We inspect power lines from the air and build and maintain our own fleet. We need an unmanned single-rotor helicopter with two petrol engines, to carry cameras and scanners where there is no runway.

1. **Volume and cost:** 20 aircraft a year. Parts and bought units should stay under €15,000 each, with no more than €3,000 of dedicated tooling in all.
2. **Mass:** 30 kg at take-off, including 10 kg of payload and 3 kg of fuel.
3. **Flight:** hover at sea level at full mass, and take 2.5 g pull-ups.
4. **Payload:** our payloads hang under the belly.
   - They have four 4.5 mm holes in a 51 x 232 mm rectangle, long side across the aircraft.
   - They reach up to 220 mm below their mounting face and must clear flat ground.
   - They need shielding from vibration, and must stay attached if any soft part of the mounting tears.
   - They take 7.4 V at 3 A through an 8-pole M12 plug.
5. **Size:** rotor circle no more than 2.5 m. In the van, with the blades still attached, it must fit 2.3 m long, 0.6 m wide and 1.1 m high.
6. **Engine failure:** if one engine stops, the other must go on driving both rotors for a controlled descent.
7. **Starting:** by hand in the field, with the covers on.
8. **Electrical safety:** losing one battery must not cost control. One outside switch must stop both engines, and so must a complete loss of electrical supply.
9. **Weather:** -10 to +40 °C, light rain.
10. **Service:** the main cover comes off without tools. The main drive gear must be replaceable without taking the frame apart.

The designer's answer:

## Thirty kilograms on a 2.18 m disc

The rotor lifts 30 x 9.81 = 294 N. A 2.18 m disc sweeps 3.73 m², so the ideal hover power is 294^1.5 / √(2 x 1.225 x 3.73) = 1.67 kW. With blade drag, the tail rotor and gear losses I estimate 3.2 kW, still to be tested. Two bought 29 cc two-strokes give 1.69 N m each at 10,700 rpm, or 3.8 kW together.

A 1.8 m rotor would add at least 1.67 x (2.18 / 1.8 - 1) = 0.35 kW, more than half of the 0.6 kW in hand. The full 2.5 m would save about 0.2 kW, but it moves the tail 160 mm aft and needs a larger main gear. Dry mass is the tightest budget, so I stay at 2.18 m.

## Two engines on one wheel

The engines stand ahead of and behind the mast, crankshafts upright and cylinders pointing away. Side by side, the cylinders and their plugs would reach about 265 mm from the mast and take the tanks' place. Fore and aft, the tanks sit beside the mast, so burning fuel hardly shifts the balance.

Each engine drives a 14-tooth pinion on a common 120-tooth wheel, 8.57 to 1, for 1,250 rpm. Both rotors together need at most 3,200 / 130.9 = 24.4 N m at the mast. The engines give 2 x 1.69 x 8.57 x 0.97 = 28 N m.

The wheel is hobbed acetal, which runs dry on hardened steel pinions with up to 161 N at each mesh (1.69 / 0.0105). Acetal grows more than the aluminium plates that set the centres, so the mesh has 0.46 mm of backlash, enough for about 80 K of warming. How long the teeth last dry at 11.8 m/s isn't shown: their root stress and temperature have to be worked out, then run on a bench.

A centrifugal clutch takes up each engine, and a roller freewheel in its bell lets a dead engine stand still. The tail drive leaves the rear pinion shaft on the rotor side of its freewheel, so either engine turns both rotors.

## A head that folds

Each blade swings on one M8 bolt and folds past 90 degrees either way. Its root fills the fork, so the bolt's plain shank takes an estimated 4.4 kN in double shear: 4,400 / (2 x 50.3) = 44 MPa.

Moulded carbon blades would need moulds out of the same €3,000 as the canopy's forms. These are routed spruce with aluminium root plates and a stainless bar in the leading edge, which brings the balance forward against flutter.

In a 2.5 g pull-up an estimated 60 N m tilts each grip. Over 44.5 mm between bearings that is 1.35 kN on the inner one, rated 1.96 kN static. The outer one also carries the blade's 0.37 kN of lift, so it sees about 1.7 kN against 1.27 and is overloaded. The 10 mm spindle bends as well: it leans 60,000 x 44.5 / (3 x 210,000 x 491) = 8.6 mrad in the inner bearing and 4.3 in the outer one. Ball bearings stand about 3 mrad, needle bearings about 1.

I keep a flybar. Electronic damping alone would save links and drag, but the flybar damps the rotor even while the autopilot restarts. A restart also lets go of the magneto relay and stops both engines, so the relay needs a hold-in circuit, fed from the bus, that outlasts it.

Three servos move the swashplate. An estimated 3 N m per blade, on links 44 mm from the pitch axis, is 68 N, and the mixing lever passes 18/31 of it down. Two blades shared by three servos make 26 N each, or 0.5 N m on a 20 mm horn. The servos are rated 1.1 N m and peak at 3.2.

## Power to the tail

A belt would need a quarter twist and would change tension as the boom warms. I use a stainless torque tube, 7.94 x 0.5 mm, between bevel gears, with a pin that slides in a slot at the rear. It turns at 7,140 rpm. Three bearings inside the boom keep the spans to about 280 mm, which puts whirl near 16,000 rpm. Two would leave 366 mm and about 9,300 rpm.

The tail servo pushes an estimated 43 N on a 20 mm horn, 0.86 N m of its rated 1.1. The 6 mm carbon pushrod buckles at about 135 N between its guides.

## Structure from flat stock

Two 2.28 mm aluminium side frames stand 90 mm apart, joined by milled bearing plates. Carbon laminate would be lighter, but cost decides for laser-cut aluminium. Reamed holes at the outer screws place the bearing plates.

At 20 aircraft a year the other processes follow the same rule:
- **Gearbox, head and tail pieces:** milled or turned from bar and plate.
- **Sheet brackets, trays and panels:** laser-cut, and folded where needed.
- **Skids:** bent aluminium tube with welded legs, 529 mm over the outside for the van.
- **Ducts, hoods and vent meshes:** printed in PA12.
- **Canopy:** two 1.5 mm ABS halves, formed with 5 degrees of draft at the seam. Left and right each need a form, and these are the main dedicated tools.

## Payload, exhaust and electronics

Two square rails under the belly carry the payload plate. At each payload hole a bolt passes through two rubber cushions, one on each side of the plate. A 12 mm steel washer lies under the bolt's head, because the 7 mm head alone would slip through the plate's 8.2 mm hole if the rubber tore. The mounting face is 251 mm above the floor.

The steel exhaust headers are wrapped and slide in graphite packing as they warm. The aluminium silencers are bare so that the downwash cools them.

The two circuit boards weigh about 0.3 kg with their tray and stand on four gel mounts of 0.5 N/mm. That gives √(2,000 / 0.3) / 2π = 13 Hz, below the rotor's 21 Hz. A hood with foam glands keeps rain off.

## Wires that fail the right way

Six servos at 4 A stall, the radio at 1.1 A, the payload at 3 A and the logic at 0.5 A add up to 28.6 A. Each of two 7.4 V packs has its own 30 A fuse and ideal diode, so that either alone is meant to carry everything. A relay grounds both magnetos unless it is powered and held in, and a panel switch grounds them too.

Looms run through grommets in the cross members and ties on the side frames. Fuel vents lead out under the belly.

## Assembly and access

The gearbox is built first. The engines go up into their clutch bells, and the side frames close over both. Headers, tanks, landing gear, payload rail and the finished boom follow, then silencers, swashplate, head, electronics, blades and canopy.

With the top block unscrewed and the mast drawn up, the main gear rolls out through a window in the side frame. The canopy rests on two nose pegs and is held by two thumb screws. Both starter cords come out below the covers.

## Verdict on each need

1. **Cost:** not costed. Flat aluminium, wooden blades, printed ducts and bought engines serve it. Parts must still be priced against €15,000 and tooling against €3,000.
2. **Mass:** missed. I estimate 19.4 kg dry against a budget of 17, so full payload leaves 0.6 kg of fuel. Aluminium in place of laminate is one reason. Crews must trade payload for fuel. Either at least 2.4 kg comes out, and more for the parts still to be drawn, or I ask the buyer: will at most 7.6 kg of payload with full fuel do? Laminate side frames would give only 0.4 kg: the aluminium pair weighs about 1 kg, and laminate is some 40% lighter.
3. **Flight:** hover to be tested, with about 0.6 kW in hand, or 0.3 at +40 °C, where thinner air takes 8% of the engines' power. The hover's 60 / 2.5 = 24 N m on each grip still leans the spindle about 3.5 mrad in the inner bearing, slightly more than a ball bearing stands, so that bearing may wear early until the spindle is stiffer. The 2.5 g pull-up is missed: it takes each grip's outer bearing past its static rating. A needle bearing NA 4900, of the same 22 mm diameter but rated 10.4 kN, is no cure, because the bent spindle would load its edge. A 15 mm spindle would lean a fifth as much, and the ball bearing 6902 that fits it is rated 2.24 kN. The hub, dampers, thrust bearings and grips round it have to be worked out.
4. **Payload:** hole pattern, supply and depth met, with 31 mm under a 220 mm payload. The supply needs two of the socket's 2 A contacts for each pole, and the bolts suit a payload flange up to about 6.5 mm thick. Captive mounting is met: the washers are 3.8 mm wider than the plate's holes. Vibration is to be tested, once the cushions' stiffness is known and their frequency under the payload is worked out against the rotor's 21 and 42 Hz. Without a payload the aircraft needs ballast in its place.
5. **Size:** met. The rotor is 2.18 m. Folded, with the blades at zero pitch, it is 2.07 m long, 0.53 m wide and 0.89 m high, or just under 1 m with the flybar tilted to its stop. At full collective one folded blade's tip would rise to about 1.03 m, so the pitch is set to zero first.
6. **Engine failure:** drive to both rotors met; the descent is to be tested. One engine's 1.9 kW can't hold a hover at 30 kg.
7. **Starting:** missed for a cold start, otherwise to be tested. Both recoil starters can be pulled with the covers on, but no choke control reaches outside them for a cold start. Each carburettor needs a choke cable that ends outside.
8. **Electrical safety:** both engine stops met. Control on one battery isn't shown: 28.6 A is within 5% of the 30 A fuse, whose rating in the heat under the hood has to be worked out. Losing all supply in flight also stops the engines, as asked.
9. **Weather:** missed beside the silencers, otherwise to be tested. The front tail bevels run dry and open, and the silencers, at an estimated 260 °C, sit close to the canopy mesh. Its PA12 melts near 180 °C and the canopy's ABS softens near 100 °C, so metal shields must stand between, without keeping the downwash off the silencers. Their shape and fixing have to be worked out.
10. **Service:** met. Two thumb screws free the canopy, and the 181.5 mm wheel passes a 192 mm window. Refuelling also needs the canopy off, and there is no rotor brake. Filling lines must end outside the canopy, away from the hot silencers. A brake must hold the rotor while the engines are started beneath it and stop it after landing; its torque has to be worked out.

None of the changes named here is in the model below yet. I won't release it until the stiffer spindle with its grip bearings, choke cables, rotor brake, silencer shields, filling lines and the relay's hold-in circuit are drawn, the mass is settled and the sums left open here are done.

design.py (build123d, millimetres) builds the pieces and their assembly, and ends with product, the parts list, where each made piece names the folder of its shop programs. Part 1 of 5:

FILE: design.py
import functools
import math
from bisect import bisect
from collections import defaultdict
from contextlib import contextmanager, nullcontext
from itertools import accumulate

from build123d import *

# Frame: x forward, y left, z up, origin on the floor under the mast. The main rotor turns clockwise seen from above.
# Flight: 30 kg hovers at 1,250 rpm on 7.5 degrees of pitch and 3.2 kW, of the engines' 3.8 kW. It balances with its payload, or with ballast in its place.
# Cap screws are of class 12.9; every screw into metal that has no lock nut goes in with threadlocker.
X, Y, Z = Vector(1, 0, 0), Vector(0, 1, 0), Vector(0, 0, 1)
SIDES = (-1, 1)  # right, left
PITCH = {3: 0.5, 4: 0.7, 5: 0.8, 6: 1.0, 8: 1.25}
TAP_DRILL = {3: 2.5, 4: 3.3, 5: 4.2, 6: 5.0, 8: 6.8}
CLEAR = {3: 3.4, 4: 4.5, 5: 5.5, 6: 6.6}
LEAD_IN = 0.4
SAW_CUT = 0.8
SHEET = 2.28
THIN_SHEET = 1.52

# ---------------------------------------------------------------- the axes
Z_HUB = 822
Z_FLYBAR = 864
Z_SWASH = 752
Z_BOOM = 545
TAIL_X = -1289
ROTOR_R = 1090
TAIL_ROTOR_R = 170
ROTOR_AZIMUTH = -48
BLADE_PITCH = 5
TAIL_AZIMUTH = 25
TAIL_PITCH = 5

# ---------------------------------------------------------------- standard parts and bought units
CAP_HEAD = {3: (5.5, 2.5), 4: (7, 3), 5: (8.5, 4), 6: (10, 5), 8: (13, 6)}  # ISO 4762: head, key
SHANKED = {(4, 25): 17, (5, 30): 20.5, (8, 45): 32.5}  # bolts in shear: the plain shank reaches through both shear planes
BUTTON_HEAD = {3: (5.7, 1.65, 2)}  # ISO 7380: head, height, key
LOCK_NUT = {3: (5.5, 2.4, 4), 4: (7, 3.2, 5), 5: (8, 4.7, 6.2), 6: (10, 5.2, 7), 8: (13, 6.8, 9.2)}  # ISO 10511: flats, hexagon, height
BEARINGS = {"MR106": (6, 10, 3), "685": (5, 11, 5), "686": (6, 13, 5), "688": (8, 16, 5), "608": (8, 22, 7), "6000": (10, 26, 8), "6002": (15, 32, 9), "6800": (10, 19, 5),
            "6900": (10, 22, 6), "6807": (35, 47, 7)}
SWIVEL_D, SWIVEL_BALL, SWIVEL_RACE, SWIVEL_WIDE = 30, 25, 10, 16  # GE 15 FW, ISO 12240-1 series G: it tilts 16 degrees
PRESS = 0.01  # a bearing ring on its aluminium seat, N7; twice that in a milled seat over 22 mm
THRUST_BEARINGS = {"51100": (10, 24, 9), "51102": (15, 28, 9), "F6": (6, 12, 4.5)}
SPRING_PINS = ((3, 16), (3, 20), (3, 24), (2, 12), (2, 14), (2, 16))  # ISO 8752
DOWEL_SEAT, CLINCH_HOLE = 2.98, 4.2  # a 3 mm dowel is driven in; an M3 clinch nut is pressed in
BALL_D, BALL_STAND, BALL_CAP = 7, 5, 3.5  # link ball: its centre stands BALL_STAND off the lever
LINK_SHANK, LINK_THREAD = 15, 9
DRAG_LINK = 22
LEVER = 6  # width of the levers that swing on shoulder screws
PIVOT_D, PIVOT_LENGTH, BUSH_D = 4, 6.2, 6
SERVO_L, SERVO_W, SERVO_AX, SERVO_UP, SERVO_DOWN, SERVO_EAR = 40.4, 20, 10.1, 10, 26.7, 2.5  # standard servo case
SERVO_HOLES = [(SERVO_AX - SERVO_L / 2 + i * 49.5 / 2, j * 5) for i in SIDES for j in SIDES]
HORN_R, HORN_TOP = 20, 16.6
SERVO_BALL = HORN_TOP + BALL_STAND
ISOLATOR_D, ISOLATOR_H, CUSHION_SPIGOT = 15, 10, 8
CATCH_D, CATCH_T = 12, 1  # the washer that can't follow a payload bolt through the plate if the rubber tears
ROD_END_H, ROD_END_W = 27, 8  # ISO 12240-4, M5
EYELET_HOLE, EYELET_RIM = 6, 1.5

# ---------------------------------------------------------------- engines and gearbox
MODULE, GEAR_TEETH, PINION_TEETH, SHIFT, BACKLASH = 1.5, 120, 14, 0.3, 0.12
GEAR_SHIFT = -0.5  # leaves 0.46 of backlash, which the acetal wheel takes up only when it is 80 K warmer
CRANK_X = MODULE * (GEAR_TEETH + PINION_TEETH) / 2
FRAME_IN = 45
FRAME_OUT = FRAME_IN + SHEET
PLATE = 12
Z_LOWER, Z_UPPER = 506, 598  # undersides of the two bearing plates
PLATE_SCREWS = (-CRANK_X, -15, 15, CRANK_X)
PICKUP_X, PLATE_WAIST = 79.5, 17
PLATE_HALF = [(122, 12, 6), (108, 18, 5), (108, FRAME_IN), (93, FRAME_IN), (93, PLATE_WAIST, 6), (44, PLATE_WAIST, 10), (44, 30, 8), (26, FRAME_IN)]
MAST_D, MAST_TUBE, MAST_WALL, MAST_LOW, MAST_TOP = 15, 15.875, 3, 505, 813
MAST_LAND, Z_LAND = 14.95, 718  # above its top collar the mast is ground down for what slides on it
Z_GEAR, GEAR_WIDTH, GEAR_WEB = 577, 15, 7
GEAR_TIP = MODULE * (GEAR_TEETH / 2 + 1 + GEAR_SHIFT)
GEAR_SCREW_R, Z_GEAR_BOLT, GEAR_HUB_FLATS, GEAR_HUB_LOW, GEAR_FLANGE = 20, 559, 22, -25, 7
GEAR_RIM, GEAR_BORE, MAGNET_DEPTH = 73, 26, 13.4
GEAR_HUB_SECTION = [(MAST_D / 2 + 0.01, GEAR_HUB_LOW, 0.4), (13, GEAR_HUB_LOW, 0.4), (13, -GEAR_FLANGE), (27, -GEAR_FLANGE, 0.4), (27, 0, 0.4), (12.98, 0), (12.98, GEAR_WEB + 2, 0.4),
                    (MAST_D / 2 + 0.01, GEAR_WEB + 2, 0.4)]
SHAFT_D, SHAFT_LOW, Z_PINION, PINION_WIDTH, Z_BEVEL_PIN = 10, 481, 575, 19, 570
PINION_TIP = MODULE * (PINION_TEETH / 2 + 1 + SHIFT)
Z_JOURNAL = Z_UPPER + PLATE - BEARINGS["6000"][2]
PILOT_D, PILOT_LOW = 5.98, 467  # the shaft's nose runs in a bearing in the clutch, and centres the engine under its bell
CLIP_GROOVE = (5.7 / 2, SHAFT_LOW - 1.8, SHAFT_LOW - 1)  # DIN 471, 6 x 0.7: radius, from, to
CENTRE_HOLE = 2.3  # its depth, 60 degrees
PINION_SECTION = [(0, PILOT_LOW), (PILOT_D / 2, PILOT_LOW, 0.5), (PILOT_D / 2, SHAFT_LOW), (SHAFT_D / 2, SHAFT_LOW, 0.5), (SHAFT_D / 2, Z_PINION), (PINION_TIP, Z_PINION),
                  (PINION_TIP, Z_PINION + PINION_WIDTH), (6.5, Z_PINION + PINION_WIDTH, 0.45), (6.5, Z_JOURNAL), (SHAFT_D / 2, Z_JOURNAL), (SHAFT_D / 2, Z_UPPER + PLATE, 0.5), (0, Z_UPPER + PLATE)]
RELIEF_R, RELIEFS = SHAFT_D / 2 - 0.3, [(Z_PINION - 1.5, Z_PINION), (Z_JOURNAL, Z_JOURNAL + 1.5)]  # run-outs for the grinding wheel, rounded against cracks in the quench
Z_BELL, LINER_D, Z_CLUTCH, CLUTCH_T = 461, 52, 463.5, 7
CLUTCH_GAP = 0.25  # free at an idle of 3,000 rpm; the shoes reach the liner at about 5,000 and carry 4 N m at 10,700
BELL_FLOAT = 0.3  # lets the freewheel overrun
BELL_SECTION = [(27, Z_BELL, 0.4), (29, Z_BELL, 0.4), (29, 479, 1), (11, 479), (11, 503, 0.5), (6.99, 503, 0.4), (6.99, 476), (27, 476)]
Z_STARTER, STARTER_R = 343, 41
STARTER_TURN = {-1: 120, 1: 200}  # the rear starter pays out through the left side frame, the front one aft
REAR_EYELET = (-127, Z_STARTER)
Z_FAN, FAN_D, FAN_BLADES, FAN_SCREW_R = 437, 80, 8, 10
Z_CYLINDER, PORT_X, PORT_Y, PORT_SCREWS = 392, 50, 36, 17
ENGINE_LUGS = [(i * 14, z) for i in SIDES for z in (366, 412)]
SHROUD_SCREWS = [(62, 449), (118, 449)]
FINS, FIN_PITCH, FIN_T, FIN_X, FIN_Y = 9, 5.5, 1.6, 78, 34
DUCT_GAP, DUCT_WALL, DUCT_LOW = 1, 1.5, 372  # 690 mm2 between the fins beside the barrel, 230 round them
FLYWHEEL_R, Z_FLYWHEEL_PICKUP, PICKUP_GAP, PICKUP_L = 36, 430, 1, 38
PICKUP_PINCH = (-50, -5, 422.5)
THROTTLE_X, THROTTLE_Y, THROTTLE_ARM = 72.5, -56, 13
Z_THROTTLE_SERVO = 480
THROTTLE_SERVO_X = THROTTLE_X + BALL_STAND + HORN_R
Z_SERVO, SWASH_R = 672, 44
SERVO_R = SWASH_R - HORN_R
BRACKET_T = 6
BRACKET_Y = -SERVO_BALL - BRACKET_T / 2
BRACKET_FEET, BRACKET_HEADS = (14, 30), (9.5, 38.5)
SERVO_AZIMUTHS = (0, 120, 240)
Z_BLOCK, BLOCK_T = 692, 16
GUIDE_X = -48
THRUST_SINK, LIFT_COLLAR_T = 3, 9
Z_LIFT_PIN = Z_BLOCK + THRUST_SINK - THRUST_BEARINGS["51102"][2] - LIFT_COLLAR_T / 2
ROLLER_SECTION = [(1.55, -3.2), (3.8, -3.2, 0.3), (3.8, -2), (2.5, -1.6), (2.5, 1.6), (3.8, 2), (3.8, 3.2, 0.3), (1.55, 3.2)]
COLLAR_SECTION = [(MAST_D / 2 + 0.02, 0, 0.4), (9.5, 0), (9.5, 1), (13, 1, 0.4), (13, 9, 0.4), (MAST_D / 2 + 0.02, 9, 0.4)]

# ---------------------------------------------------------------- exhausts
HEADER_D, HEADER_WALL, HEADER_BEND, FLANGE_T, GASKET_T = 19.05, 0.8, 30, 4.76, 0.8
FLANGE = (-24, 24, -14.5, 14.5, 10)
CAN_D, CAN_WALL, CAN_LENGTH, RISER_Y = 38.1, 1.2, 166, 88
CANS = {-1: Vector(-127, -67, 628), 1: Vector(6, 74, 625)}  # the middle of each silencer's front end
WRAP = 3  # glass tape on the steel headers; the aluminium cans are bare, for the downwash to cool
SEAL_GROOVE = (11.15, 0.5, 3.2)  # radius, from, to: squeezes a 2 mm packing cord by 19%
STINGER_D, STINGER_WALL, STINGER_OUT, CAP_T, CAP_SPIGOT = 15.875, 1.2, 82, 6, 6
STINGER_IN, GAS_HOLE, STINGER_HOLES, BAFFLE_HOLES = 70, 6, (14, 26, 38), 6  # a baffle on the stinger's inner end makes two chambers
HEADERS = {end: [*((end * (CRANK_X + PORT_X), end * y, Z_CYLINDER) for y in (PORT_Y + GASKET_T + 1, RISER_Y)), (top, CANS[end].Y, CANS[end].Z), tuple(CANS[end] - X * 12)]
           for end, top in ((-1, -76), (1, CRANK_X + PORT_X))}

# ---------------------------------------------------------------- rotor head: x along a blade, y along the flybar, z from the spindle
HUB_HALF, HUB_WIDE, HUB_LOW, HUB_BOLT, HUB_TOP = 24, 14, -30, -22, 57
NECK_WIDE, NECK_TOP, HUB_BORE = 11, -15, 14
FLYBAR_RISE = Z_FLYBAR - Z_HUB
SEESAW_HALF, SEESAW_LONG, SEESAW_HIGH, TEETER = 9, 16, 7, 15
SADDLE = FLYBAR_RISE - (HUB_WIDE * math.sin(math.radians(TEETER)) + SEESAW_HIGH) / math.cos(math.radians(TEETER))  # stops the seesaw
CHEEK = SEESAW_HALF + 0.1
GUIDE_PIN_R = 12
DISC_SECTION = [(0, 0), (25, 0, 0.5), (25, 2), (17, 5), (0, 5)]
# A blade and its grip pull 4.7 kN, on an M6 end bolt that yields at 22 kN and a thrust bearing rated 15 kN.
SPINDLE_D, SPINDLE_HALF, BACKING_T = 10, 90, 3
DAMPER_D, DAMPER_L, DAMPER_SQUEEZE = 20, 12, 0.1  # at 25 N m each gives 0.6 mm, and the spindle has 2 mm in the hub
DAMPER_R = DAMPER_D / 2 + DAMPER_SQUEEZE
DAMPER_WAIST = [(DAMPER_R, 3.9), (DAMPER_R - 1.4, 4), (DAMPER_R - 1.4, 8), (DAMPER_R, 8.1)]  # room to swell: it fills 89% of its pocket
GRIP_IN, GRIP_THRUST, GRIP_SLOT, BLADE_BOLT, GRIP_END, GRIP_FLAT, GRIP_CHEEK = 26, 78, 98, 125, 143, 15, 17
GRIP_R, FORK_R, GRIP_BORE, BLADE_BOLT_D = 16, 19, 25, 8
INNER_SEAT, GRIP_SEAT = ((BEARINGS[size][1] - PRESS) / 2 for size in ("6000", "6900"))
SWASH_SEAT = SWIVEL_D - 0.04
GRIP_SECTION = [(INNER_SEAT, GRIP_IN, 0.4), (GRIP_R - 1.2, GRIP_IN, 0.4), (GRIP_R, GRIP_IN + 8), (GRIP_R, 82), (FORK_R, 94), (FORK_R, GRIP_END, 3), (GRIP_BORE / 2, GRIP_END), (GRIP_BORE / 2, GRIP_THRUST),
                (GRIP_SEAT, GRIP_THRUST, 0.3), (GRIP_SEAT, GRIP_THRUST - 6.5), (9, GRIP_THRUST - 6.5), (9, GRIP_IN + 8), (INNER_SEAT, GRIP_IN + 8)]
SHIM_SECTION = [(SPINDLE_D / 2 + 0.05, 0), (9.5, 0, 0.2), (9.5, 1.2, 0.2), (6.6, 1.2), (6.6, GRIP_IN - HUB_HALF), (SPINDLE_D / 2 + 0.05, GRIP_IN - HUB_HALF)]
ARM_SCREWS, ARM_FOOT, ARM_REACH = (39, 50), 6, 33
MIXER_LONG, MIXER_SHORT = 13, 18
EAR_Y = 35
ROOT_T, ROOT_W, ROOT_END, ROOT_BORE, CHORD, BLADE_T = GRIP_BORE, 44, 30, 12, 80, 10.5  # the root fills the fork, so its bolt works in shear
ROOT_CORE = ROOT_T - 2 * THIN_SHEET
BAR, BAR_X, BAR_Y, BAR_FLOOR, BAR_GROOVE = 4.76, (135, 935), -12, 0.8, 4.9  # steel in the leading edge balances a blade at 31% of its chord and stiffens it against flutter
FLYBAR_D, PADDLE_IN, PADDLE_OUT, PADDLE_CHORD = 5, 270, 396, 62
FLYBAR_HALF = PADDLE_OUT + 8
FLYBAR_BALL = (28, 7.5)
RING_R = 31  # the balls of the swashplate's upper ring
WASHOUT_IN, WASHOUT_OUT, SLIDER_WIDE = 27, 32, 16
WASHOUT_PHASE = 15  # the bearing of the flybar's ball, so that the flybar tilts the same way as the swashplate
Z_WASHOUT = Z_SWASH + math.sqrt(DRAG_LINK ** 2 - (RING_R - WASHOUT_IN) ** 2)
OUTER_KEEPERS, INNER_KEEPERS = 26, 15  # three screws and washers shut in each ring of the swashplate's bearing
SWASH_DROP = 11.5  # those of the lower ring lie this far under the centre

# ---------------------------------------------------------------- boom and what it carries
CASE_SOCKET = 40
BOOM_D, BOOM_WALL, BOOM_FRONT, BOOM_REAR = 31.75, 0.9, -138, TAIL_X + CASE_SOCKET + THIN_SHEET
BOOM_BORE = BOOM_D + 0.05
CLAMP_T, CLAMP_LOW, SLIT = 10, -24, 2.6
BOOM_CLAMPS = (-150, -245)
CLAMP_SIDE_Z, CLAMP_FACE_Y, CLAMP_FACE_Z = (-18, 7), (27, 37), -10.5
PINCH_Y, PINCH_Z = 8, 24.5
SERVO_MOUNT_T, TAIL_SERVO_X = 8, -328
ROD_Y, ROD_Z = 25.6, -14  # the tail pushrod, from the boom's axis
ROD_D = 6  # pushes 43 N at full pitch, and buckles between its guides at 135
SHELF_CLAMPS, SHELF_Z, SHELF = (-600, -822), 27, (-832, -588, 30)
GUIDES = (-477, -1147)
BRACE_CLAMP_X, BRACE_CLAMP_Y, BRACE_CLAMP_Z, STABILISER_Z = -1042, 26, 8, 21
BRACE_D, BRACE_WALL, PLUG_T, STRUT_SCREW, STABILISER_SCREW = 12.7, 0.9, 6, 7, 19
BRACE_TIES = {-1: (335, 487, 500, 660), 1: (285, 305)}  # along each brace
SATELLITE_X, COMPASS_X, COMPASS_PLUG_Z = -778, -612, 14
STABILISER = [(-1030, 18, 6), (-1058, 122, 5), (-1098, 122, 5), (-1076, 18, 20)]
FIN = [(-1218, 546, 8), (-1310, 657, 4), (-1352, 656, 3), (-1307, 545, 6), (-1372, 377, 3), (-1320, 378, 4)]
FIN_SCREWS = [(13, 10), (13, -10), (24, 0)]
FIN_WEB, FIN_RIB, FIN_BOSS = 1.5, 7, (15, 0)
FIN_RIBS = [(-37, 97), (-50, -148), (58, 0)]  # where each ends, from the tail shaft's centre
# Each bevel runs in two bearings of its own, and a spacer, faced at assembly, sets its mesh. The tube slides in a slot at its rear end as the boom warms.
TUBE_D, TUBE_WALL, NOSE_D, NOSE_L, NOSE_PIN = 7.938, 0.5, 8, 9.5, 3.5
FRONT_SHOULDER, REAR_SHOULDER = 22, 18  # from each bevel's apex to the back of its hub
MESH_SPACER, JOURNAL, COLLAR_D, SHOULDER_BORE = 2, 22, 10.4, 13
PAIR_SEAT, PAIR_L = BEARINGS["688"][1] - PRESS, JOURNAL - MESH_SPACER
CUP_L, DOG_D, DOG_L, DOG_PIN, DOG_SLOT = 14, 6, 16, 11, (2.1, 9)
TUBE_FRONT, TUBE_REAR = -CRANK_X - FRONT_SHOULDER - JOURNAL - 4, TAIL_X + REAR_SHOULDER + JOURNAL + CUP_L + 6
SPIGOT_R, SPIGOT_L = 3.42, 20
JOURNAL_R = NOSE_D / 2 - 0.015  # slides into its bearings with retaining compound
BEVEL_SHAFT = [(0, -NOSE_L), (JOURNAL_R, -NOSE_L, 0.4), (JOURNAL_R, JOURNAL), (COLLAR_D / 2, JOURNAL)]
TUBE_END_SECTION = [*BEVEL_SHAFT, (COLLAR_D / 2, JOURNAL + 4, 0.3), (SPIGOT_R, JOURNAL + 4), (SPIGOT_R, JOURNAL + 4 + SPIGOT_L, 0.4), (0, JOURNAL + 4 + SPIGOT_L)]
INPUT_SHAFT_SECTION = [*BEVEL_SHAFT, (COLLAR_D / 2, JOURNAL + CUP_L, 0.4), (0, JOURNAL + CUP_L)]
DOG_SECTION = [(0, -DOG_L), (DOG_D / 2, -DOG_L, 0.6), (DOG_D / 2, -4), (3.9, -4, 0.3), (3.9, 0), (SPIGOT_R, 0), (SPIGOT_R, SPIGOT_L, 0.4), (0, SPIGOT_L)]
HOLDER_SEAT, TAIL_GRIP_SEAT = ((BEARINGS[size][1] - PRESS) / 2 for size in ("608", "686"))
HOLDER_R, HOLDER_L = BOOM_D / 2 - BOOM_WALL - 0.1, 10
HOLDER_GROOVE = [(HOLDER_R, 2.9), (HOLDER_R - 1.1, 3), (HOLDER_R - 1.1, 5.1), (HOLDER_R, 5.2)]  # squeezes a 27.5 x 1.5 O-ring by 20%
HOLDER_SECTION = [(HOLDER_SEAT, 0, 0.4), (HOLDER_R, 0, 0.5), (HOLDER_R, HOLDER_L, 0.5), (10, HOLDER_L), (10, 7), (HOLDER_SEAT, 7)]
HOLDERS = (-420, -700, -970)  # they float in the boom; the tube whirls at twice its 7,140 rpm
FRONT_HOLDER_X = -CRANK_X - FRONT_SHOULDER - MESH_SPACER
HOLDER_NOSE = FRONT_HOLDER_X - BOOM_FRONT
FRONT_HOLDER_SECTION = [(PAIR_SEAT / 2, 0, 0.4), (11, 0, 0.5), (11, HOLDER_NOSE - 2), (BOOM_D / 2, HOLDER_NOSE - 2, 0.4), (BOOM_D / 2, HOLDER_NOSE), (HOLDER_R, HOLDER_NOSE), (HOLDER_R, 33, 0.5),
                        (12.5, 33), (12.5, PAIR_L + 2), (SHOULDER_BORE / 2, PAIR_L + 2), (SHOULDER_BORE / 2, PAIR_L), (PAIR_SEAT / 2, PAIR_L)]
# Tail case: from the tail shaft's centre
CASE_SIDE, CASE_LEFT, CASE_HALF, CASE_FRONT, CASE_BOSS, COVER_T = -REAR_SHOULDER, 20, 19, 64, -25, 6
COVER_SCREWS = [(x, i * 15) for x in (-15.5, 25) for i in SIDES]
COVER_DOWELS, DOWEL_SUNK = [(-16.5, 0), (24, -7.5)], 5.5
CASE_NECK, CASE_PINCH = 30, (54, 23)
TAIL_SHAFT_D, TAIL_BEARING_Y = 8, 13  # with the rotor on its end it whirls at 16,000 rpm
CRANK_PIVOT, SLIDER_Y, CRANK_SCREWS, CRANK_BRACKET_T = 16, 40, (3, 13), 4.76
TAIL_ROD = TAIL_SERVO_X - TAIL_X - CRANK_PIVOT - LINK_SHANK
YOKE_RISE, TAIL_FLAT, TAIL_CHEEK, STUD_R = 16, 8, 9, 15
PITCH_RACE, PITCH_KEEPER, YOKE_BORE = (-2, 3), 12, 9.97
TAIL_HUB_Y = SLIDER_Y + YOKE_RISE + DRAG_LINK - (TAIL_FLAT + BALL_STAND) * math.sin(math.radians(TAIL_PITCH))
TAIL_SHAFT_SECTION = [(0, CASE_SIDE - 5), (TAIL_SHAFT_D / 2, CASE_SIDE - 5, 0.4), (TAIL_SHAFT_D / 2, TAIL_HUB_Y + 6, 0.4), (0, TAIL_HUB_Y + 6)]
MITRE_TOE = -8.4
TAIL_SPACER_SECTION = [(4.05, MITRE_TOE), (5.2, MITRE_TOE, 0.2), (5.2, TAIL_BEARING_Y, 0.2), (4.05, TAIL_BEARING_Y, 0.2)]
SLEEVE_SECTION = [(4.05, -4, 0.2), (6, -4, 0.2), (6, PITCH_RACE[0]), (5, PITCH_RACE[0]), (5, YOKE_RISE + 3, 0.3), (4.05, YOKE_RISE + 3, 0.2)]
# A tail blade and its grip pull 1.1 kN, on a thrust bearing rated 1.6 kN.
TAIL_GRIP_IN, TAIL_BALL_X, TAIL_THRUST, TAIL_SHIM, TAIL_SLOT, TAIL_BOLT, TAIL_GRIP_END = 10, 18, 26, 1, 35, 45, 52
TAIL_FORK_R, TAIL_BORE, TAIL_BOLT_D = 10.5, 13.2, 4
TAIL_SPINDLE = TAIL_THRUST + TAIL_SHIM + THRUST_BEARINGS["F6"][2]
TAIL_WASHER_D, TAIL_WASHER_T = 11, 1.5
TAIL_HUB_HALF = [(7, 5.5), (4, 9), (4, TAIL_GRIP_IN), (3, TAIL_GRIP_IN), (3, TAIL_SPINDLE, 0.3), (0, TAIL_SPINDLE)]
TAIL_HUB_SECTION = [*((p[0], -p[1], *p[2:]) for p in TAIL_HUB_HALF[::-1]), *TAIL_HUB_HALF]
TAIL_GRIP_SECTION = [(TAIL_GRIP_SEAT, TAIL_GRIP_IN, 0.3), (9, TAIL_GRIP_IN, 0.8), (9, 28), (TAIL_FORK_R, 33), (TAIL_FORK_R, TAIL_GRIP_END, 1.2), (TAIL_BORE / 2, TAIL_GRIP_END),
                     (TAIL_BORE / 2, TAIL_THRUST + 0.5), (TAIL_GRIP_SEAT, TAIL_THRUST), (TAIL_GRIP_SEAT, TAIL_THRUST - 5), (4.75, TAIL_THRUST - 5), (4.75, TAIL_GRIP_IN + 5), (TAIL_GRIP_SEAT, TAIL_GRIP_IN + 5)]
TAIL_ROOT_T, TAIL_ROOT_W, TAIL_ROOT, TAIL_ROOT_BORE, TAIL_PLATE, TAIL_CHORD = TAIL_BORE, 16, (-7, 16), 7, 0.91, 32
TAIL_CORE = TAIL_ROOT_T - 2 * TAIL_PLATE

# ---------------------------------------------------------------- frame
FRAME = [(-128, 318, 12), (320, 318, 4), (320, 524, 8), (142, 524, 15), (128, 610, 8), (-128, 610, 8), (-136, 560, 10), (-263, 560, 4), (-263, 519, 6), (-243, 508, 6), (-243, 352, 5), (-150, 346, 20)]
# Windows: rear, front, bottom, top, corner radius
FRAME_WINDOWS = [(-118, -72, 526, 562, 10), (-66, -8, 338, 492, 14), (8, 66, 338, 492, 14),
                 (252, 300, 352, 496, 14), (194, 236, 346, 428, 12), (-224, -194, 368, 428, 10), (-226, -168, 524, 548, 10), (76, 150, 462, 494, 12), (-150, -76, 462, 494, 12),
                 (-150, -76, 426, 452, 10), (76, 150, 426, 452, 10), (100, 148, 328, 354, 10)]
# With the mast drawn up, the main gear and its hub roll out sideways between the pinions.
GEAR_WINDOW = [(-96, Z_GEAR - 5, 6), (-36, Z_GEAR - 5, 8), (-36, 526, 10), (110, 526, 10), (110, 562, 8), (96, 576, 8), (96, Z_UPPER - 2, 6), (-96, Z_UPPER - 2, 6)]
FITTED_HOLE = 4.1  # the screws that place the bearing plates and the boom's front clamp stand in reamed holes
ENGINE_WINDOW = (22, 83, Z_CYLINDER - 28, Z_CYLINDER + 28, 8)
SPACER = 12.7
SPACERS = [(160, 511), (290, 511), (313, 335)]
ISOLATOR_Y = 30
COWL_X, COWL_Y, COWL_Z, COWL_IN, COWL_T, COWL_BEND = (-241, -90), 104, (360, 503), 57, 0.91, 1.5
COWL_POST = (9, COWL_Y - COWL_T - FRAME_OUT, 4, 10)  # diameter, length, thread, its depth
COWL_POSTS = [(-104, 392), (-215, 465)]
HATCH, HATCH_SEAM, HATCH_BRIDGE = (-174, -128, 391, 420), 1, 3
COVER = [(-243, 505), (-256, 504, 8), (-270, 488, 14), (-296, 484, 14), (-305, 450, 40), (-305, 404, 14), (-286, 396, 6), (-281, 360, 10), (-243, 362)]
COVER_Y, COVER_EARS = 55, [(-234, 376), (-234, 484)]
SHIELD_X, SHIELD_Z, SHIELD_W, SHIELD_FLANGE, SHIELD_BEND = 128.5, (353, 507), 75, 9.5, 1  # between the left tank and the front header
SHIELD_SCREWS = [(123, 359), (123, 500)]
ANTENNA = (-256.5, 543)
TANK = (-76, 124, 54, 134, 494)
TANK_STRAPS = (-42, -26, 76, 92)
TRAY_SCREWS, TRAY_NECK = (87, 101), 12
TRAY_STOP, STOP_HIGH, TRAY_BEND = (14, 24), 30, 6  # four tabs hold a full tank fore and aft at 6 g
STOP_FEET = (TANK[0] - 0.2 + TRAY_BEND, TANK[1] + 0.2 - TRAY_BEND)
VENT_X, VENT_TIE = -2.5, (400, -8, 8, 4.2)
TANK_Y = (TANK[2] + TANK[3]) / 2
AVIONICS_X, BOARD, BOARD_HOLES, BOARD_T, STANDOFFS = 225, (110, 70), (100, 60), 1.6, (8, 22, 35)
Z_TRAY = SPACERS[0][1] + SPACER / 2 + ISOLATOR_H
PILOT_TOP = STANDOFFS[0] + BOARD_T  # heights above the tray: the power board lies on top, where its fuses and plugs are reached
POWER_TOP = PILOT_TOP + STANDOFFS[1] + BOARD_T
PILOT_LEADS, POWER_LEADS = PILOT_TOP + 15, POWER_TOP + 28
HOOD, HOOD_WALL, GLAND, GLAND_T = (BOARD[0] / 2 + 2.5, BOARD[1] / 2 + 6), 1.5, (25, POWER_LEADS + 6), 6

# ---------------------------------------------------------------- landing gear and payload rail
SKID_D, SKID_WALL, SKID_Y, SKID_BEND, SPLAY = 19.05, 1.6, 255, 62, 21
SKID = [(-288, 0, 38), (-250, 0, 0), (328, 0, 0), (366, 0, 38)]
LEG_X, FRONT_LEG, REAR_LEG, LEG_BOLT, LEG_FOOT = (-87, 167), 318, 348, 308, 4
LEG_SOCKET = 19.3  # takes a welded skid's two legs at once; the bolt pinches it shut
CAP_FLAT, CAP_EYE = 9, 14
CAP_SECTION = [(0, -18), (7.85, -18, 0.5), (7.85, 0), (11, 0, 0.5), (11, 24, 3), (0, 24)]
MEMBER_T, MEMBER_LOW, MEMBER_ARM, MEMBER_TOP, MEMBER_SCREW = 24, 286, 314, 330, 324
LOOM_Z, LOOM_WINDOW, LOOM_GROMMET_T = 306, (-31, 31, MEMBER_LOW + 5, MEMBER_TOP - 5, 10), 6
AFT_AERIAL, CORD_WAY = (39, LOOM_Z), (-39, LOOM_Z)
LEAD_PLUG = Vector(-215, -24, 513)  # in the tail servo's lead, at the boom's root
DECK_TIE, RISER_TIE = (90, 494, 526, 3.2), (430, 300, 320, 6)  # where, the two edges of the frame's web, room for the leads
LONGERON_D, LONGERON_Y, LONGERON_Z = 12.7, 119, 299
RAIL, RAIL_WALL, RAIL_Y, RAIL_X, RAIL_ROD_X, AERIAL_X = 12.7, 1.2, 84, (-336, 335), -330, -319
RAIL_ROD_D, RAIL_ROD_END, SLEEVE_D = 6.35, 5, 7
RAIL_ROD_HALF = [(RAIL_ROD_D / 2, RAIL_Y - RAIL / 2), (RAIL_ROD_END / 2, RAIL_Y - RAIL / 2), (RAIL_ROD_END / 2, RAIL_Y + RAIL / 2, 0.3), (0, RAIL_Y + RAIL / 2)]
RAIL_ROD_SECTION = [*((p[0], -p[1], *p[2:]) for p in RAIL_ROD_HALF[::-1]), *RAIL_ROD_HALF]
RAIL_SLEEVE_SECTION = [(2.1, 0), (SLEEVE_D / 2, 0, 0.3), (SLEEVE_D / 2, RAIL - RAIL_WALL, 0.3), (2.1, RAIL - RAIL_WALL)]
RAIL_DROP = 10
RAIL_TOP = MEMBER_LOW - RAIL_DROP
RAIL_LOW = RAIL_TOP - RAIL
PAYLOAD_X = (64, 115)
PAYLOAD_MOUNTS = [(x, i * 116) for x in PAYLOAD_X for i in SIDES]
PANEL_X, PANEL_SCREW, PLATE_SCREW = (-125, -5), -20, (*PAYLOAD_X, 320)  # a bolt beside each mount: 10 kg at 3 g bend the plate to 80 MPa
SWITCHES, SOCKET, PANEL_AERIAL = [(-48, -54), (-48, -30)], (-48, 42), (-53, 0)
BATTERY, BATTERY_X, BATTERY_STRAPS = (140, 46, 44), 258, (205, 305)
PACK_SOCKET, PACK_SOCKET_SCREWS = (140, 19), 12.5
# The plugs on the two boards: x, y from the board's middle
POWER_PLUGS = {"battery 1": (47, -14), "battery 2": (47, 14), "panel": (26, -28), "radio": (8, -29), "stop switch": (-25, -30), "front magneto": (-13, -30), "rear magneto": (-37, -30),
               "link": (-4, 29), **{name + " servo": (-48, 7.5 * k - 18.75) for k, name in enumerate(("tail", "front throttle", "right", "front", "left", "rear throttle"))}}
LEAD_PITCH, LEAD_HOLE = 7.2, 2.8  # for 2.5 mm2 wire
PILOT_PLUGS = {"link": (-4, 29), "compass": (48, 10), "radio": (48, -10), "front pickup": (-48, -14), "mast pickup": (-48, 0), "rear pickup": (-48, 14)}
RADIO_X, RADIO_LOW, RADIO_STRAPS = (-292, -132), 250, (-282, -142)

# ---------------------------------------------------------------- canopy
CANOPY_WALL = 1.5
CANOPY_DRAFT = 5  # at the centre seam, for the forming tool
# x, bottom, top, half width, height of the widest line, fullness above and below it
CANOPY_ROWS = [(-245, 290, 667, 135, 430, 4.2, 3), (-100, 270, 674, 144, 430, 4.2, 3), (0, 255, 677, 149, 420, 4, 3),
               (115, 243, 677, 150, 405, 3.4, 3), (200, 238, 673, 146, 390, 2.9, 2.9), (275, 238, 665, 137, 376, 2.5, 2.7),
               (340, 243, 642, 125, 364, 2.3, 2.5), (400, 254, 607, 110, 355, 2.2, 2.4), (470, 272, 555, 87, 347, 2.1, 2.2),
               (530, 296, 476, 59, 342, 2, 2.1), (575, 319, 400, 31, 339, 2, 2), (606, 334, 346, 6, 339, 2, 2)]
FAIRING_ROWS = [(-235, 600, 695, 72, 635, 3.5, 2), (-140, 600, 700, 74, 635, 3.5, 2), (-80, 600, 714, 77, 640, 3.5, 2),
                (-25, 600, 727, 78, 645, 3.5, 2), (40, 600, 730, 76, 645, 3.4, 2), (75, 604, 726, 66, 648, 3, 2),
                (97, 612, 709, 52, 646, 2.5, 2), (112, 620, 684, 38, 644, 2.2, 2), (126, 628, 656, 18, 642, 2, 2)]
# Side views: x, z and the corner's radius
CANOPY_CUT = [(-300, 200), (362, 200), (362, 250, 12), (340, 268, 12), (338, 296, 9), (194, 290, 3), (186, 315, 9), (90, 319, 12), (62, 437, 40),
              (-56, 519, 300), (-236, 626, 6), (-232, 650, 6), (-140, 681, 200), (-80, 703, 200), (-25, 719, 100), (56, 722, 9), (56, 780), (-300, 780)]
FRONT_VENT = [(176, 639, 9), (178, 585, 60), (138, 520, 70), (168, 425, 70), (330, 423, 400), (412, 413, 900), (497, 399, 16), (478, 465, 150), (400, 570, 250), (316, 643, 90)]
UPPER_VENT = [(-215, 645, 9), (-90, 580, 250), (20, 558, 250), (108, 558, 45), (116, 666, 50), (-60, 660, 400)]
VENT_LAP = 6
MESH_WALL = 2.4
MESH_PITCH = 13
MESH_BAR = 2.6
MESH_GAP = (-43, 641, 42, 16)  # the opening in the upper mesh: x, z, length, height
POST_X, POST_Y, POST_Z, GROMMET_H, GROMMET_HOLE = -55, 140, 537, 7.5, 9
CANOPY_POST, POST_SPACER = (12, POST_Y - FRAME_OUT, 5, 12), (12, 2 * FRAME_IN, 5, 12)
RIB_X, RIB_Z = (322, 334), (304, 362)
BOND, MESH_BOND, SEAM_BOND = 0.1, 0.05, 0.15  # glue lines


# ================================================================ features that many pieces use
def aim(at, z_dir=Z, x_dir=None):
    """The place whose origin is `at` and whose z (and x) axis points that way."""
    z_dir = Vector(z_dir).normalized()
    x_dir = Vector(x_dir) if x_dir is not None else X if abs(z_dir.X) < 0.9 else Y
    return Location(Plane(at, x_dir - z_dir * x_dir.dot(z_dir), z_dir))


def polar(r, angle, z=0):
    return Vector(r * math.cos(math.radians(angle)), r * math.sin(math.radians(angle)), z)


def turned(points, angle):
    """Outline points swung about the origin."""
    return [(*tuple(Vector(p[0], p[1]).rotate(Axis.Z, angle))[:2], *p[2:]) for p in points]


def mirrored(half):
    """A whole outline from its half at u > 0."""
    return [*half, *((-p[0], *p[1:]) for p in half[::-1])]


def outline(points):
    """A closed outline through (u, v) or (u, v, corner radius)."""
    corners = [Vector(p[0], p[1]) for p in points]
    edges, marks = [], []
    for k, p in enumerate(points):
        here, radius = corners[k], p[2] if len(p) > 2 else 0
        back, on = (corners[k - 1] - here).normalized(), (corners[(k + 1) % len(points)] - here).normalized()
        half = math.acos(max(-1, min(1, back.dot(on)))) / 2
        run = radius / math.tan(half) if radius else 0
        marks.append((here + back * run, here + on * run))
        if radius:
            edges.append(Edge.make_three_point_arc(marks[-1][0], here + (back + on).normalized() * (radius / math.sin(half) - radius), marks[-1][1]))
    edges += [Edge.make_line(a[1], b[0]) for a, b in zip(marks, marks[1:] + marks[:1]) if (a[1] - b[0]).length > 1e-6]
    face = Face(Wire(edges))
    return Sketch([face if face.normal_at().Z > 0 else -face])


def oblong(u0, u1, v0, v1, radius=0):
    return [(u0, v0, radius), (u1, v0, radius), (u1, v1, radius), (u0, v1, radius)]


def slab(axis, start, end, shape, mode=Mode.ADD):
    """Extrudes an outline or sketch along "X" (drawn in y, z), "Y" (x, z) or "Z" (x, y)."""
    plane, way = {"X": (Plane.YZ, X), "Y": (Plane.XZ, Y), "Z": (Plane.XY, Z)}[axis]
    sketch = outline(shape) if isinstance(shape, (list, tuple)) else shape
    extrude(Pos(way * start) * (plane * sketch), amount=end - start, dir=way, mode=mode)


def chamfered(section):
    """(r, z) or (r, z, chamfer) as plain corners."""
    out = []
    for k, p in enumerate(section):
        here = Vector(p[0], p[1])
        ends = [here + (Vector(*q[:2]) - here).normalized() * p[2] for q in (section[k - 1], section[(k + 1) % len(section)])] if len(p) > 2 and p[2] else [here]
        out += [(round(e.X, 4), round(e.Y, 4)) for e in ends]
    return out


def spun(section, places=(Location(),), mode=Mode.ADD):
    """Revolves a half section (r, z) about z, at each of the places."""
    solid = Solid.revolve(Face(Wire.make_polygon([(r, 0, z) for r, z in chamfered(section)])), 360, Axis.Z)
    add([solid.moved(place) for place in places], mode=mode)


def ring_section(bore_d, outer_d, low, high, edge=0.3):
    return [(bore_d / 2, low, edge * bool(bore_d)), (outer_d / 2, low, edge), (outer_d / 2, high, edge), (bore_d / 2, high, edge * bool(bore_d))]


def peg(points, way, d, length, mode=Mode.ADD):
    spun(ring_section(0, d, 0, length, 0), [aim(p, way) for p in points], mode)


def bore(points, way, d, depth):
    """Plain holes that go in at the points, along way."""
    peg(points, way, d, depth, Mode.SUBTRACT)


def blind(points, way, d, depth):
    """Drilled holes that end in the drill's point."""
    spun([(0, 0), (d / 2, 0), (d / 2, depth), (0, depth + d / 2 * math.tan(math.radians(20)))], [aim(p, way) for p in points], Mode.SUBTRACT)


def tapped(points, way, m, depth):
    """Blind threads, drilled two pitches deeper."""
    core, floor = TAP_DRILL[m] / 2, depth + 2 * PITCH[m]
    spun([(0, 0), (m / 2, 0), (m / 2, depth), (core, depth), (core, floor), (0, floor + core * math.tan(math.radians(20)))], [aim(p, way) for p in points], Mode.SUBTRACT)


def seat(points, way, d, depth):
    """Flat-bottomed seats with a lead-in."""
    spun([(0, 0), (d / 2 + LEAD_IN, 0), (d / 2, LEAD_IN), (d / 2, depth), (0, depth)], [aim(p, way) for p in points], Mode.SUBTRACT)


def round_inside(sketch, radius):
    """The sketch with its inside corners rounded for the cutter."""
    face = sketch.face()
    hollow = [v for v in face.outer_wire().vertices() if sum(face.is_inside(Vector(v) + polar(0.2, 15 + 30 * k)) for k in range(12)) > 6]
    return Sketch([face.fillet_2d(radius, hollow)])


def disc(d, u=0, v=0):
    return Sketch([Face(Wire.make_circle(d / 2, Plane((u, v, 0))))])


def revolved(section):
    """A piece that is turned and nothing else."""
    with BuildPart() as piece:
        spun(section)
    return piece.part


def tube(d, wall, length):
    return revolved(ring_section(d - 2 * wall, d, 0, length, 0))


def bent_tube(corners, d, wall, radius):
    with BuildPart() as piece:
        with BuildLine():
            path = FilletPolyline(*corners, radius=radius)
        with BuildSketch(Plane(corners[0], z_dir=Vector(corners[1]) - Vector(corners[0]))):
            Circle(d / 2)
            Circle(d / 2 - wall, mode=Mode.SUBTRACT)
        sweep(path=path)
    return piece.part


def involute(teeth, module, shift, radius, backlash):
    """Half the angle that a 20 degree tooth takes up at that radius."""
    pitch_r, angle = teeth * module / 2, math.radians(20)
    at = math.acos(min(1, pitch_r * math.cos(angle) / radius))
    return (module * (math.pi / 2 + 2 * shift * math.tan(angle)) - backlash) / (2 * pitch_r) + math.tan(angle) - angle - math.tan(at) + at


def spur_teeth(teeth, shift, phase=0.0):
    root, tip = MODULE * (teeth / 2 - 1.25 + shift), MODULE * (teeth / 2 + 1 + shift)
    start = max(root + 0.4, teeth * MODULE / 2 * math.cos(math.radians(20)))
    radii = (start, (start + tip) / 2, tip)
    half = [math.degrees(involute(teeth, MODULE, shift, r, BACKLASH)) for r in radii]
    foot, edges = half[0] + math.degrees(0.25 / root), []
    for k in range(teeth):
        mid = (k + phase) * 360 / teeth
        for way in SIDES:
            edges.append(Edge.make_three_point_arc(*(polar(r, mid + way * a) for r, a in zip(radii, half))))
            edges.append(Edge.make_line(polar(start, mid + way * half[0]), polar(root, mid + way * foot)))
        edges.append(Edge.make_line(polar(tip, mid - half[2]), polar(tip, mid + half[2])))
        edges.append(Edge.make_line(polar(root, mid + foot), polar(root, mid + 360 / teeth - foot)))
    return Sketch([Face(Wire(edges))])


def aerofoil(x, nose, chord, thick, tail=0.8, blunt=0.0):
    """A symmetric section across x, its nose at y = -nose; blunt 1 makes it the rounded block of a blade's root."""
    rows = []
    for k in range(15):
        s = (1 - math.cos(k * math.pi / 14)) / 2
        naca = 10 * (0.2969 * math.sqrt(s) - 0.126 * s - 0.3516 * s ** 2 + 0.2843 * s ** 3 - 0.1036 * s ** 4)
        rows.append((chord * s - nose, (1 - blunt) * (thick * naca + tail * s) / 2 + blunt * thick / 2 * math.sqrt(1 - max(0, 1 - 5 * s) ** 2)))
    points = [Vector(x, y, -h) for y, h in rows[:0:-1]] + [Vector(x, y, h) for y, h in rows]
    return Wire([Edge.make_spline(points, parameters=list(range(len(points)))), Edge.make_line(points[-1], points[0])])


# ================================================================ standard parts
def hexagon(flats):
    return [tuple(polar(flats / math.sqrt(3), 60 * k))[:2] for k in range(6)]


def make_cap_screw(m, length):
    head, key = CAP_HEAD[m]
    with BuildPart() as screw:
        spun([(0, -length), (m / 2, -length, 0.12 * m), (m / 2, 0), (head / 2, 0), (head / 2, m, 0.1 * m), (0, m)])
        slab("Z", 0.45 * m, m, hexagon(key), Mode.SUBTRACT)
    return screw.part


def make_button_screw(m, length):
    head, high, key = BUTTON_HEAD[m]
    with BuildPart() as screw:
        spun([(0, -length), (m / 2, -length, 0.12 * m), (m / 2, 0), (head / 2, 0), (head / 2, 0.15 * high), (0.42 * head, 0.6 * high), (0.27 * head, high), (0, high)])
        slab("Z", 0.35 * high, high, hexagon(key), Mode.SUBTRACT)
    return screw.part


def make_set_screw(m, length):
    with BuildPart() as screw:
        spun([(0, -length), (m / 2, -length, 0.12 * m), (m / 2, 0), (0, 0)])
        slab("Z", -0.45 * m, 0, hexagon(m / 2), Mode.SUBTRACT)
    return screw.part


def make_tapping_screw():
    with BuildPart() as screw:
        spun([(0, -9.5), (0.3, -9.5), (1.45, -7.2), (1.45, 0), (2.75, 0), (2.75, 2.4, 0.9), (0, 2.4)])
        for turn in (0, 90):
            slab("Z", 1, 2.4, turned(oblong(-1.4, 1.4, -0.35, 0.35), turn), Mode.SUBTRACT)
    return screw.part


def make_lock_nut(m):
    flats, high, total = LOCK_NUT[m]
    with BuildPart() as nut:
        slab("Z", 0, high, hexagon(flats))
        spun([(0, high), (0.47 * flats, high), (0.47 * flats, total, 0.07 * flats), (0, total)])
        bore([(0, 0, 0)], Z, m, total)
    return nut.part


def make_washer():
    return revolved(ring_section(3.2, 7, 0, 0.5, 0))


def make_cowl_washer():
    return revolved(ring_section(4.3, 9, 0, 0.8, 0))


def make_wide_washer():
    return revolved(ring_section(4.3, CATCH_D, 0, CATCH_T, 0))


def make_shim_ring():
    return revolved(ring_section(6, 12, 0, 1, 0))


def make_circlip():
    with BuildPart() as clip:
        slab("Z", 0, 0.7, disc(8.2, -0.3).fuse(outline(oblong(2, 5.4, -2.6, 2.6, 1))).clean())
        bore([(0, 0, 0)], Z, 2 * CLIP_GROOVE[0], 0.7)
        slab("Z", 0, 0.7, oblong(0, 6, -0.4, 0.4), Mode.SUBTRACT)
        bore([(4.2, i * 1.5, 0) for i in SIDES], Z, 1.2, 0.7)
    return clip.part


def make_cord_eyelet():
    """Its rim stands on z = 0; both mouths are flared."""
    r = EYELET_HOLE / 2 - 0.05
    return revolved([(1.8, -5, 0.7), (r, -5), (r, 0), (5, 0), (5, EYELET_RIM, 0.5), (1.8, EYELET_RIM, 1)])


def make_clinch_nut():
    return revolved([(1.5, -0.9), (CLINCH_HOLE / 2, -0.9), (CLINCH_HOLE / 2, 0), (3.15, 0), (3.15, 1.5), (1.5, 1.5)])


def make_o_ring(bore_d, cord):
    with BuildPart() as ring:
        Torus((bore_d + cord) / 2, cord / 2)
    return ring.part


def make_threaded_rod(m, length):
    return revolved(ring_section(0, m, -length, 0, 0))


def make_dowel(d, length):
    return revolved(ring_section(0, d, 0, length, 0.2))


def make_spring_pin(d, length):
    with BuildPart() as pin:
        spun([(0.3 * d, 0), (d / 2, 0, 0.1 * d), (d / 2, length, 0.1 * d), (0.3 * d, length)])
        slab("Z", 0, length, oblong(0, d, -0.15, 0.15), Mode.SUBTRACT)
    return pin.part


def bearing_seat(size):
    _, outer, wide = BEARINGS[size]
    return round(outer - PRESS * (2 if outer > 22 else 1), 2), wide


def make_bearing_inner(size):
    d, outer, wide = BEARINGS[size]
    return revolved(ring_section(d, d + 0.32 * (outer - d), 0, wide))


def make_bearing_outer(size):
    d, outer, wide = BEARINGS[size]
    return revolved(ring_section(d + 0.32 * (outer - d) + 0.1, outer, 0, wide))


def make_thrust_shaft_washer(size):
    d, outer, high = THRUST_BEARINGS[size]
    return revolved(ring_section(d, outer - 0.3, 0.7 * high, high))


def make_thrust_housing_washer(size):
    """With its cage of balls."""
    d, outer, high = THRUST_BEARINGS[size]
    r = outer / 2
    return revolved([(d / 2 + 0.2, 0), (r, 0, 0.3), (r, 0.3 * high), (r - 0.6, 0.3 * high), (r - 0.6, 0.7 * high), (d / 2 + 0.2, 0.7 * high)])


def make_bush():
    return revolved(ring_section(PIVOT_D + 0.04, BUSH_D, 0, LEVER, 0.2))


def make_shoulder_screw():
    """Origin where the shoulder seats."""
    with BuildPart() as screw:
        spun([(0, -5), (1.5, -5, 0.3), (1.5, 0), (PIVOT_D / 2, 0), (PIVOT_D / 2, PIVOT_LENGTH), (3.5, PIVOT_LENGTH), (3.5, PIVOT_LENGTH + 3, 0.3), (0, PIVOT_LENGTH + 3)])
        slab("Z", PIVOT_LENGTH + 1.2, PIVOT_LENGTH + 3, hexagon(2.5), Mode.SUBTRACT)
    return screw.part


def make_link_ball():
    with BuildPart() as ball:
        Sphere(BALL_D / 2)
        spun([(0, -BALL_STAND), (2.6, -BALL_STAND), (2.1, -3), (2.1, BALL_CAP), (0, BALL_CAP)])
        bore([(0, 0, -BALL_STAND)], Z, 3.05, 10)
    return ball.part


def make_link_end():
    """The ball's centre is the origin, the eye faces z, the shank runs along x."""
    with BuildPart() as end:
        spun(ring_section(0, 10.4, -1.5, 1.5, 0.4))
        spun([(0, 4.4), (1.5, 4.4), (2.7, 7.5), (2.7, LINK_SHANK), (0, LINK_SHANK)], [aim((0, 0, 0), X)])
        bore([(LINK_SHANK, 0, 0)], -X, 3, LINK_THREAD)
        Sphere(BALL_D / 2 + 0.03, mode=Mode.SUBTRACT)
    return end.part


def make_drag_link():
    """A ball eye like a link end's, and a hinge eye across it."""
    with BuildPart() as link:
        spun(ring_section(0, 10.4, -1.5, 1.5, 0.4))
        slab("Z", -1.5, 1.5, oblong(3, DRAG_LINK, -2.5, 2.5))
        peg([(DRAG_LINK, -LEVER / 2, 0)], Y, 8, LEVER)
        bore([(DRAG_LINK, -LEVER / 2, 0)], Y, PIVOT_D + 0.06, LEVER)
        Sphere(BALL_D / 2 + 0.03, mode=Mode.SUBTRACT)
    return link.part

def make_rod_end():
    with BuildPart() as end:
        spun(ring_section(0, 16, -3, 3, 0.8))
        spun([(0, 6.5), (2.8, 6.5), (4.2, 12), (4.2, ROD_END_H - 4), (4.9, ROD_END_H - 4), (4.9, ROD_END_H), (0, ROD_END_H)], [aim((0, 0, 0), X)])
        bore([(ROD_END_H, 0, 0)], -X, 5, 11)
        Sphere(5.58, mode=Mode.SUBTRACT)
    return end.part


def make_rod_end_ball():
    with BuildPart() as ball:
        Sphere(5.55)
        peg([(0, 0, -ROD_END_W / 2)], Z, 7.6, ROD_END_W)
        Box(12, 12, ROD_END_W, mode=Mode.INTERSECT)
        bore([(0, 0, -ROD_END_W / 2)], Z, 5.02, ROD_END_W)
    return ball.part


def make_servo():
    """The ears' underside lies on z = 0, the output is the z axis."""
    mid = SERVO_AX - SERVO_L / 2
    with BuildPart() as case:
        slab("Z", -SERVO_DOWN, SERVO_UP, oblong(SERVO_AX - SERVO_L, SERVO_AX, -SERVO_W / 2, SERVO_W / 2, 2.5))
        slab("Z", 0, SERVO_EAR, oblong(mid - 27.5, mid + 27.5, -9.5, 9.5, 1.5))
        peg([(0, 0, SERVO_UP), (-7, 0, SERVO_UP)], Z, 12, 1.6)
        bore([(x, y, 0) for x, y in SERVO_HOLES], Z, CLEAR[3], SERVO_EAR)
        bore([(0, 0, SERVO_UP + 1.6)], -Z, 6, 5)
    return case.part


def make_servo_horn():
    """The splined output with its aluminium arm, which points along y."""
    with BuildPart() as horn:
        spun([(0, SERVO_UP - 3.3), (2.95, SERVO_UP - 3.3), (2.95, SERVO_UP + 1.7), (4.5, SERVO_UP + 1.7), (4.5, HORN_TOP), (2.7, HORN_TOP), (2.7, HORN_TOP + 1.5, 0.6), (0, HORN_TOP + 1.5)])
        slab("Z", HORN_TOP - 3.5, HORN_TOP, [(-4, 0), (4, 0), (3.4, HORN_R + 3.4, 3), (-3.4, HORN_R + 3.4, 3)])
        bore([(0, HORN_R, HORN_TOP)], -Z, 3, 3.5)
    return horn.part


def bobbin():
    r = ISOLATOR_D / 2
    return [(r, 0), (r, 1.5), (r - 0.8, ISOLATOR_H / 2), (r, ISOLATOR_H - 1.5), (r, ISOLATOR_H)]


def make_gel_mount():
    return revolved([(0, -8), (2, -8, 0.4), (2, 0), *bobbin(), (2, ISOLATOR_H), (2, ISOLATOR_H + 8, 0.4), (0, ISOLATOR_H + 8)])


def make_nose_peg():
    return revolved([(0, -8), (2, -8, 0.4), (2, 0), (ISOLATOR_D / 2, 0), (ISOLATOR_D / 2, ISOLATOR_H, 1), (0, ISOLATOR_H)])


def make_payload_cushion():
    """Half of a captive mount: two are bolted face to face through the plate, so the load always squeezes rubber."""
    return revolved([(2.1, -1), (CUSHION_SPIGOT / 2, -1), (CUSHION_SPIGOT / 2, 0), *bobbin(), (2.1, ISOLATOR_H)])


def make_spacer(m, length):
    return revolved(ring_section(m + 0.2, 2 * m, 0, length, 0.2))


def make_standoff(length):
    with BuildPart() as post:
        slab("Z", 0, length, hexagon(5.5))
        peg([(0, 0, 0)], -Z, 3, 5)
        bore([(0, 0, length)], -Z, 3, 6.5)
    return post.part


def strap(points, width, thick):
    """A band round an outline in y and z."""
    with BuildPart() as band:
        inside = outline(points)
        slab("X", -width / 2, width / 2, Sketch([Face(inside.face().outer_wire().offset_2d(thick))]))
        slab("X", -width / 2, width / 2, inside, Mode.SUBTRACT)
    return band.part


def bevel_gear(module, teeth, mate, face, hub, back, bore_d, pin, pin_at, phase=0.0, nose=0.0):
    """A stock straight bevel gear: its cone's apex is the origin, its hub lies toward +z."""
    cone = math.atan2(teeth, mate)
    far = module * teeth / 2 / math.sin(cone)
    virtual, toe = teeth / math.cos(cone), 1 - face / far

    def heel(rise, across=0.0):
        return Vector(far * math.sin(cone) + rise * math.cos(cone), across, far * math.cos(cone) - rise * math.sin(cone))

    flank = []
    for rise in (-1.5, -0.6, 0, 0.5, 1):
        r = module * (virtual / 2 + rise)
        half = involute(virtual, module, 0, r, BACKLASH)
        flank.append((r * math.cos(half) - module * virtual / 2, r * math.sin(half)))
    rim = [heel(rise, across) for rise, across in flank] + [heel(rise, -across) for rise, across in flank[::-1]]
    tooth = Solid.make_loft([Wire.make_polygon([p * f for p in rim]) for f in (0.995, toe * 1.005)], ruled=True)
    root, under = heel(-1.25 * module), heel(-2 * module)
    with BuildPart() as gear:
        end = [(hub / 2, back - nose, 0.3), (bore_d / 2 + 1, back - nose), (bore_d / 2 + 1, back)] if nose else [(hub / 2, back, 0.3)]
        spun([(bore_d / 2, root.Z * toe), (root.X * toe, root.Z * toe), (root.X, root.Z), (under.X, under.Z), (hub / 2, under.Z), *end, (bore_d / 2, back, 0.3)])
        add([tooth.rotate(Axis.Z, (k + phase) * 360 / teeth) for k in range(teeth)])
        bore([(0, -hub, pin_at)], Y, pin, 2 * hub)
    return gear.part


# ================================================================ engines and gearbox
def make_engine():
    """29 cc two-stroke: the crankshaft is the z axis, the cylinder points along x, the exhaust port along y."""
    with BuildPart() as engine:
        spun([(0, 356), (34, 356), (34, 422, 2), (0, 422)])  # crankcase
        for z in {z for _, z in ENGINE_LUGS}:
            slab("Z", z - 6, z + 6, oblong(-20, 20, -FRAME_IN, FRAME_IN, 3))
        peg([(20, 0, Z_CYLINDER)], X, 46, 102)
        slab("Y", -PORT_Y, PORT_Y, oblong(26, 74, Z_CYLINDER - 15, Z_CYLINDER + 15, 5))
        for k in range(FINS):
            slab("X", FIN_X + FIN_PITCH * k, FIN_X + FIN_PITCH * k + FIN_T, oblong(-FIN_Y, FIN_Y, Z_CYLINDER - 33, Z_CYLINDER + 33, 9))
        spun([(0, 120), (8, 120), (8, 130), (5.5, 130), (5.5, 140), (9, 140), (9, 164, 3), (0, 164)], [aim((0, 0, Z_CYLINDER), X)])  # plug and cap
        slab("Z", 410, 435, oblong(39, 58, -16, 16, 3))  # magneto
        peg([(52, -PORT_Y, Z_CYLINDER)], -Y, 26, 13)
        slab("Y", -77, -48, oblong(35, 68, Z_CYLINDER - 16, Z_CYLINDER + 16, 3))  # carburettor
        spun([(0, 0), (24, 0, 2), (24, 21, 4), (0, 21)], [aim((50, -77, Z_CYLINDER), -Y)])  # air filter
        peg([(42, -68, Z_CYLINDER + 16)], Z, 4, 7)  # fuel nipple
        bore([(0, 0, 422)], -Z, SHAFT_D + 0.06, 60)
        bore([(68, THROTTLE_Y, Z_CYLINDER)], -X, 4.06, 24)
        bore([(PORT_X, PORT_Y, Z_CYLINDER)], -Y, 16, 14)
        bore([(PORT_X + i * PORT_SCREWS, PORT_Y, Z_CYLINDER) for i in SIDES], -Y, 5, 11)
        for side in SIDES:
            bore([(x, side * FRAME_IN, z) for x, z in ENGINE_LUGS], Y * -side, 5, 12)
    return engine.part


def make_recoil_starter():
    """Its cord's eye looks along x."""
    with BuildPart() as starter:
        spun([(0, 331), (STARTER_R - 2, 331, 6), (STARTER_R - 2, 356), (0, 356)])
        peg([(STARTER_R, 0, Z_STARTER)], -X, 11, 8)
        bore([(STARTER_R, 0, Z_STARTER)], -X, 4, 6)
    return starter.part


def make_starter_handle():
    """A pull knob for two fingers; the cord runs up its neck to a knot."""
    return revolved([(1.6, 0), (4, 0, 0.5), (4, 14), (12, 20, 1.5), (12, 28, 3), (4, 28), (4, 22), (1.6, 22)])
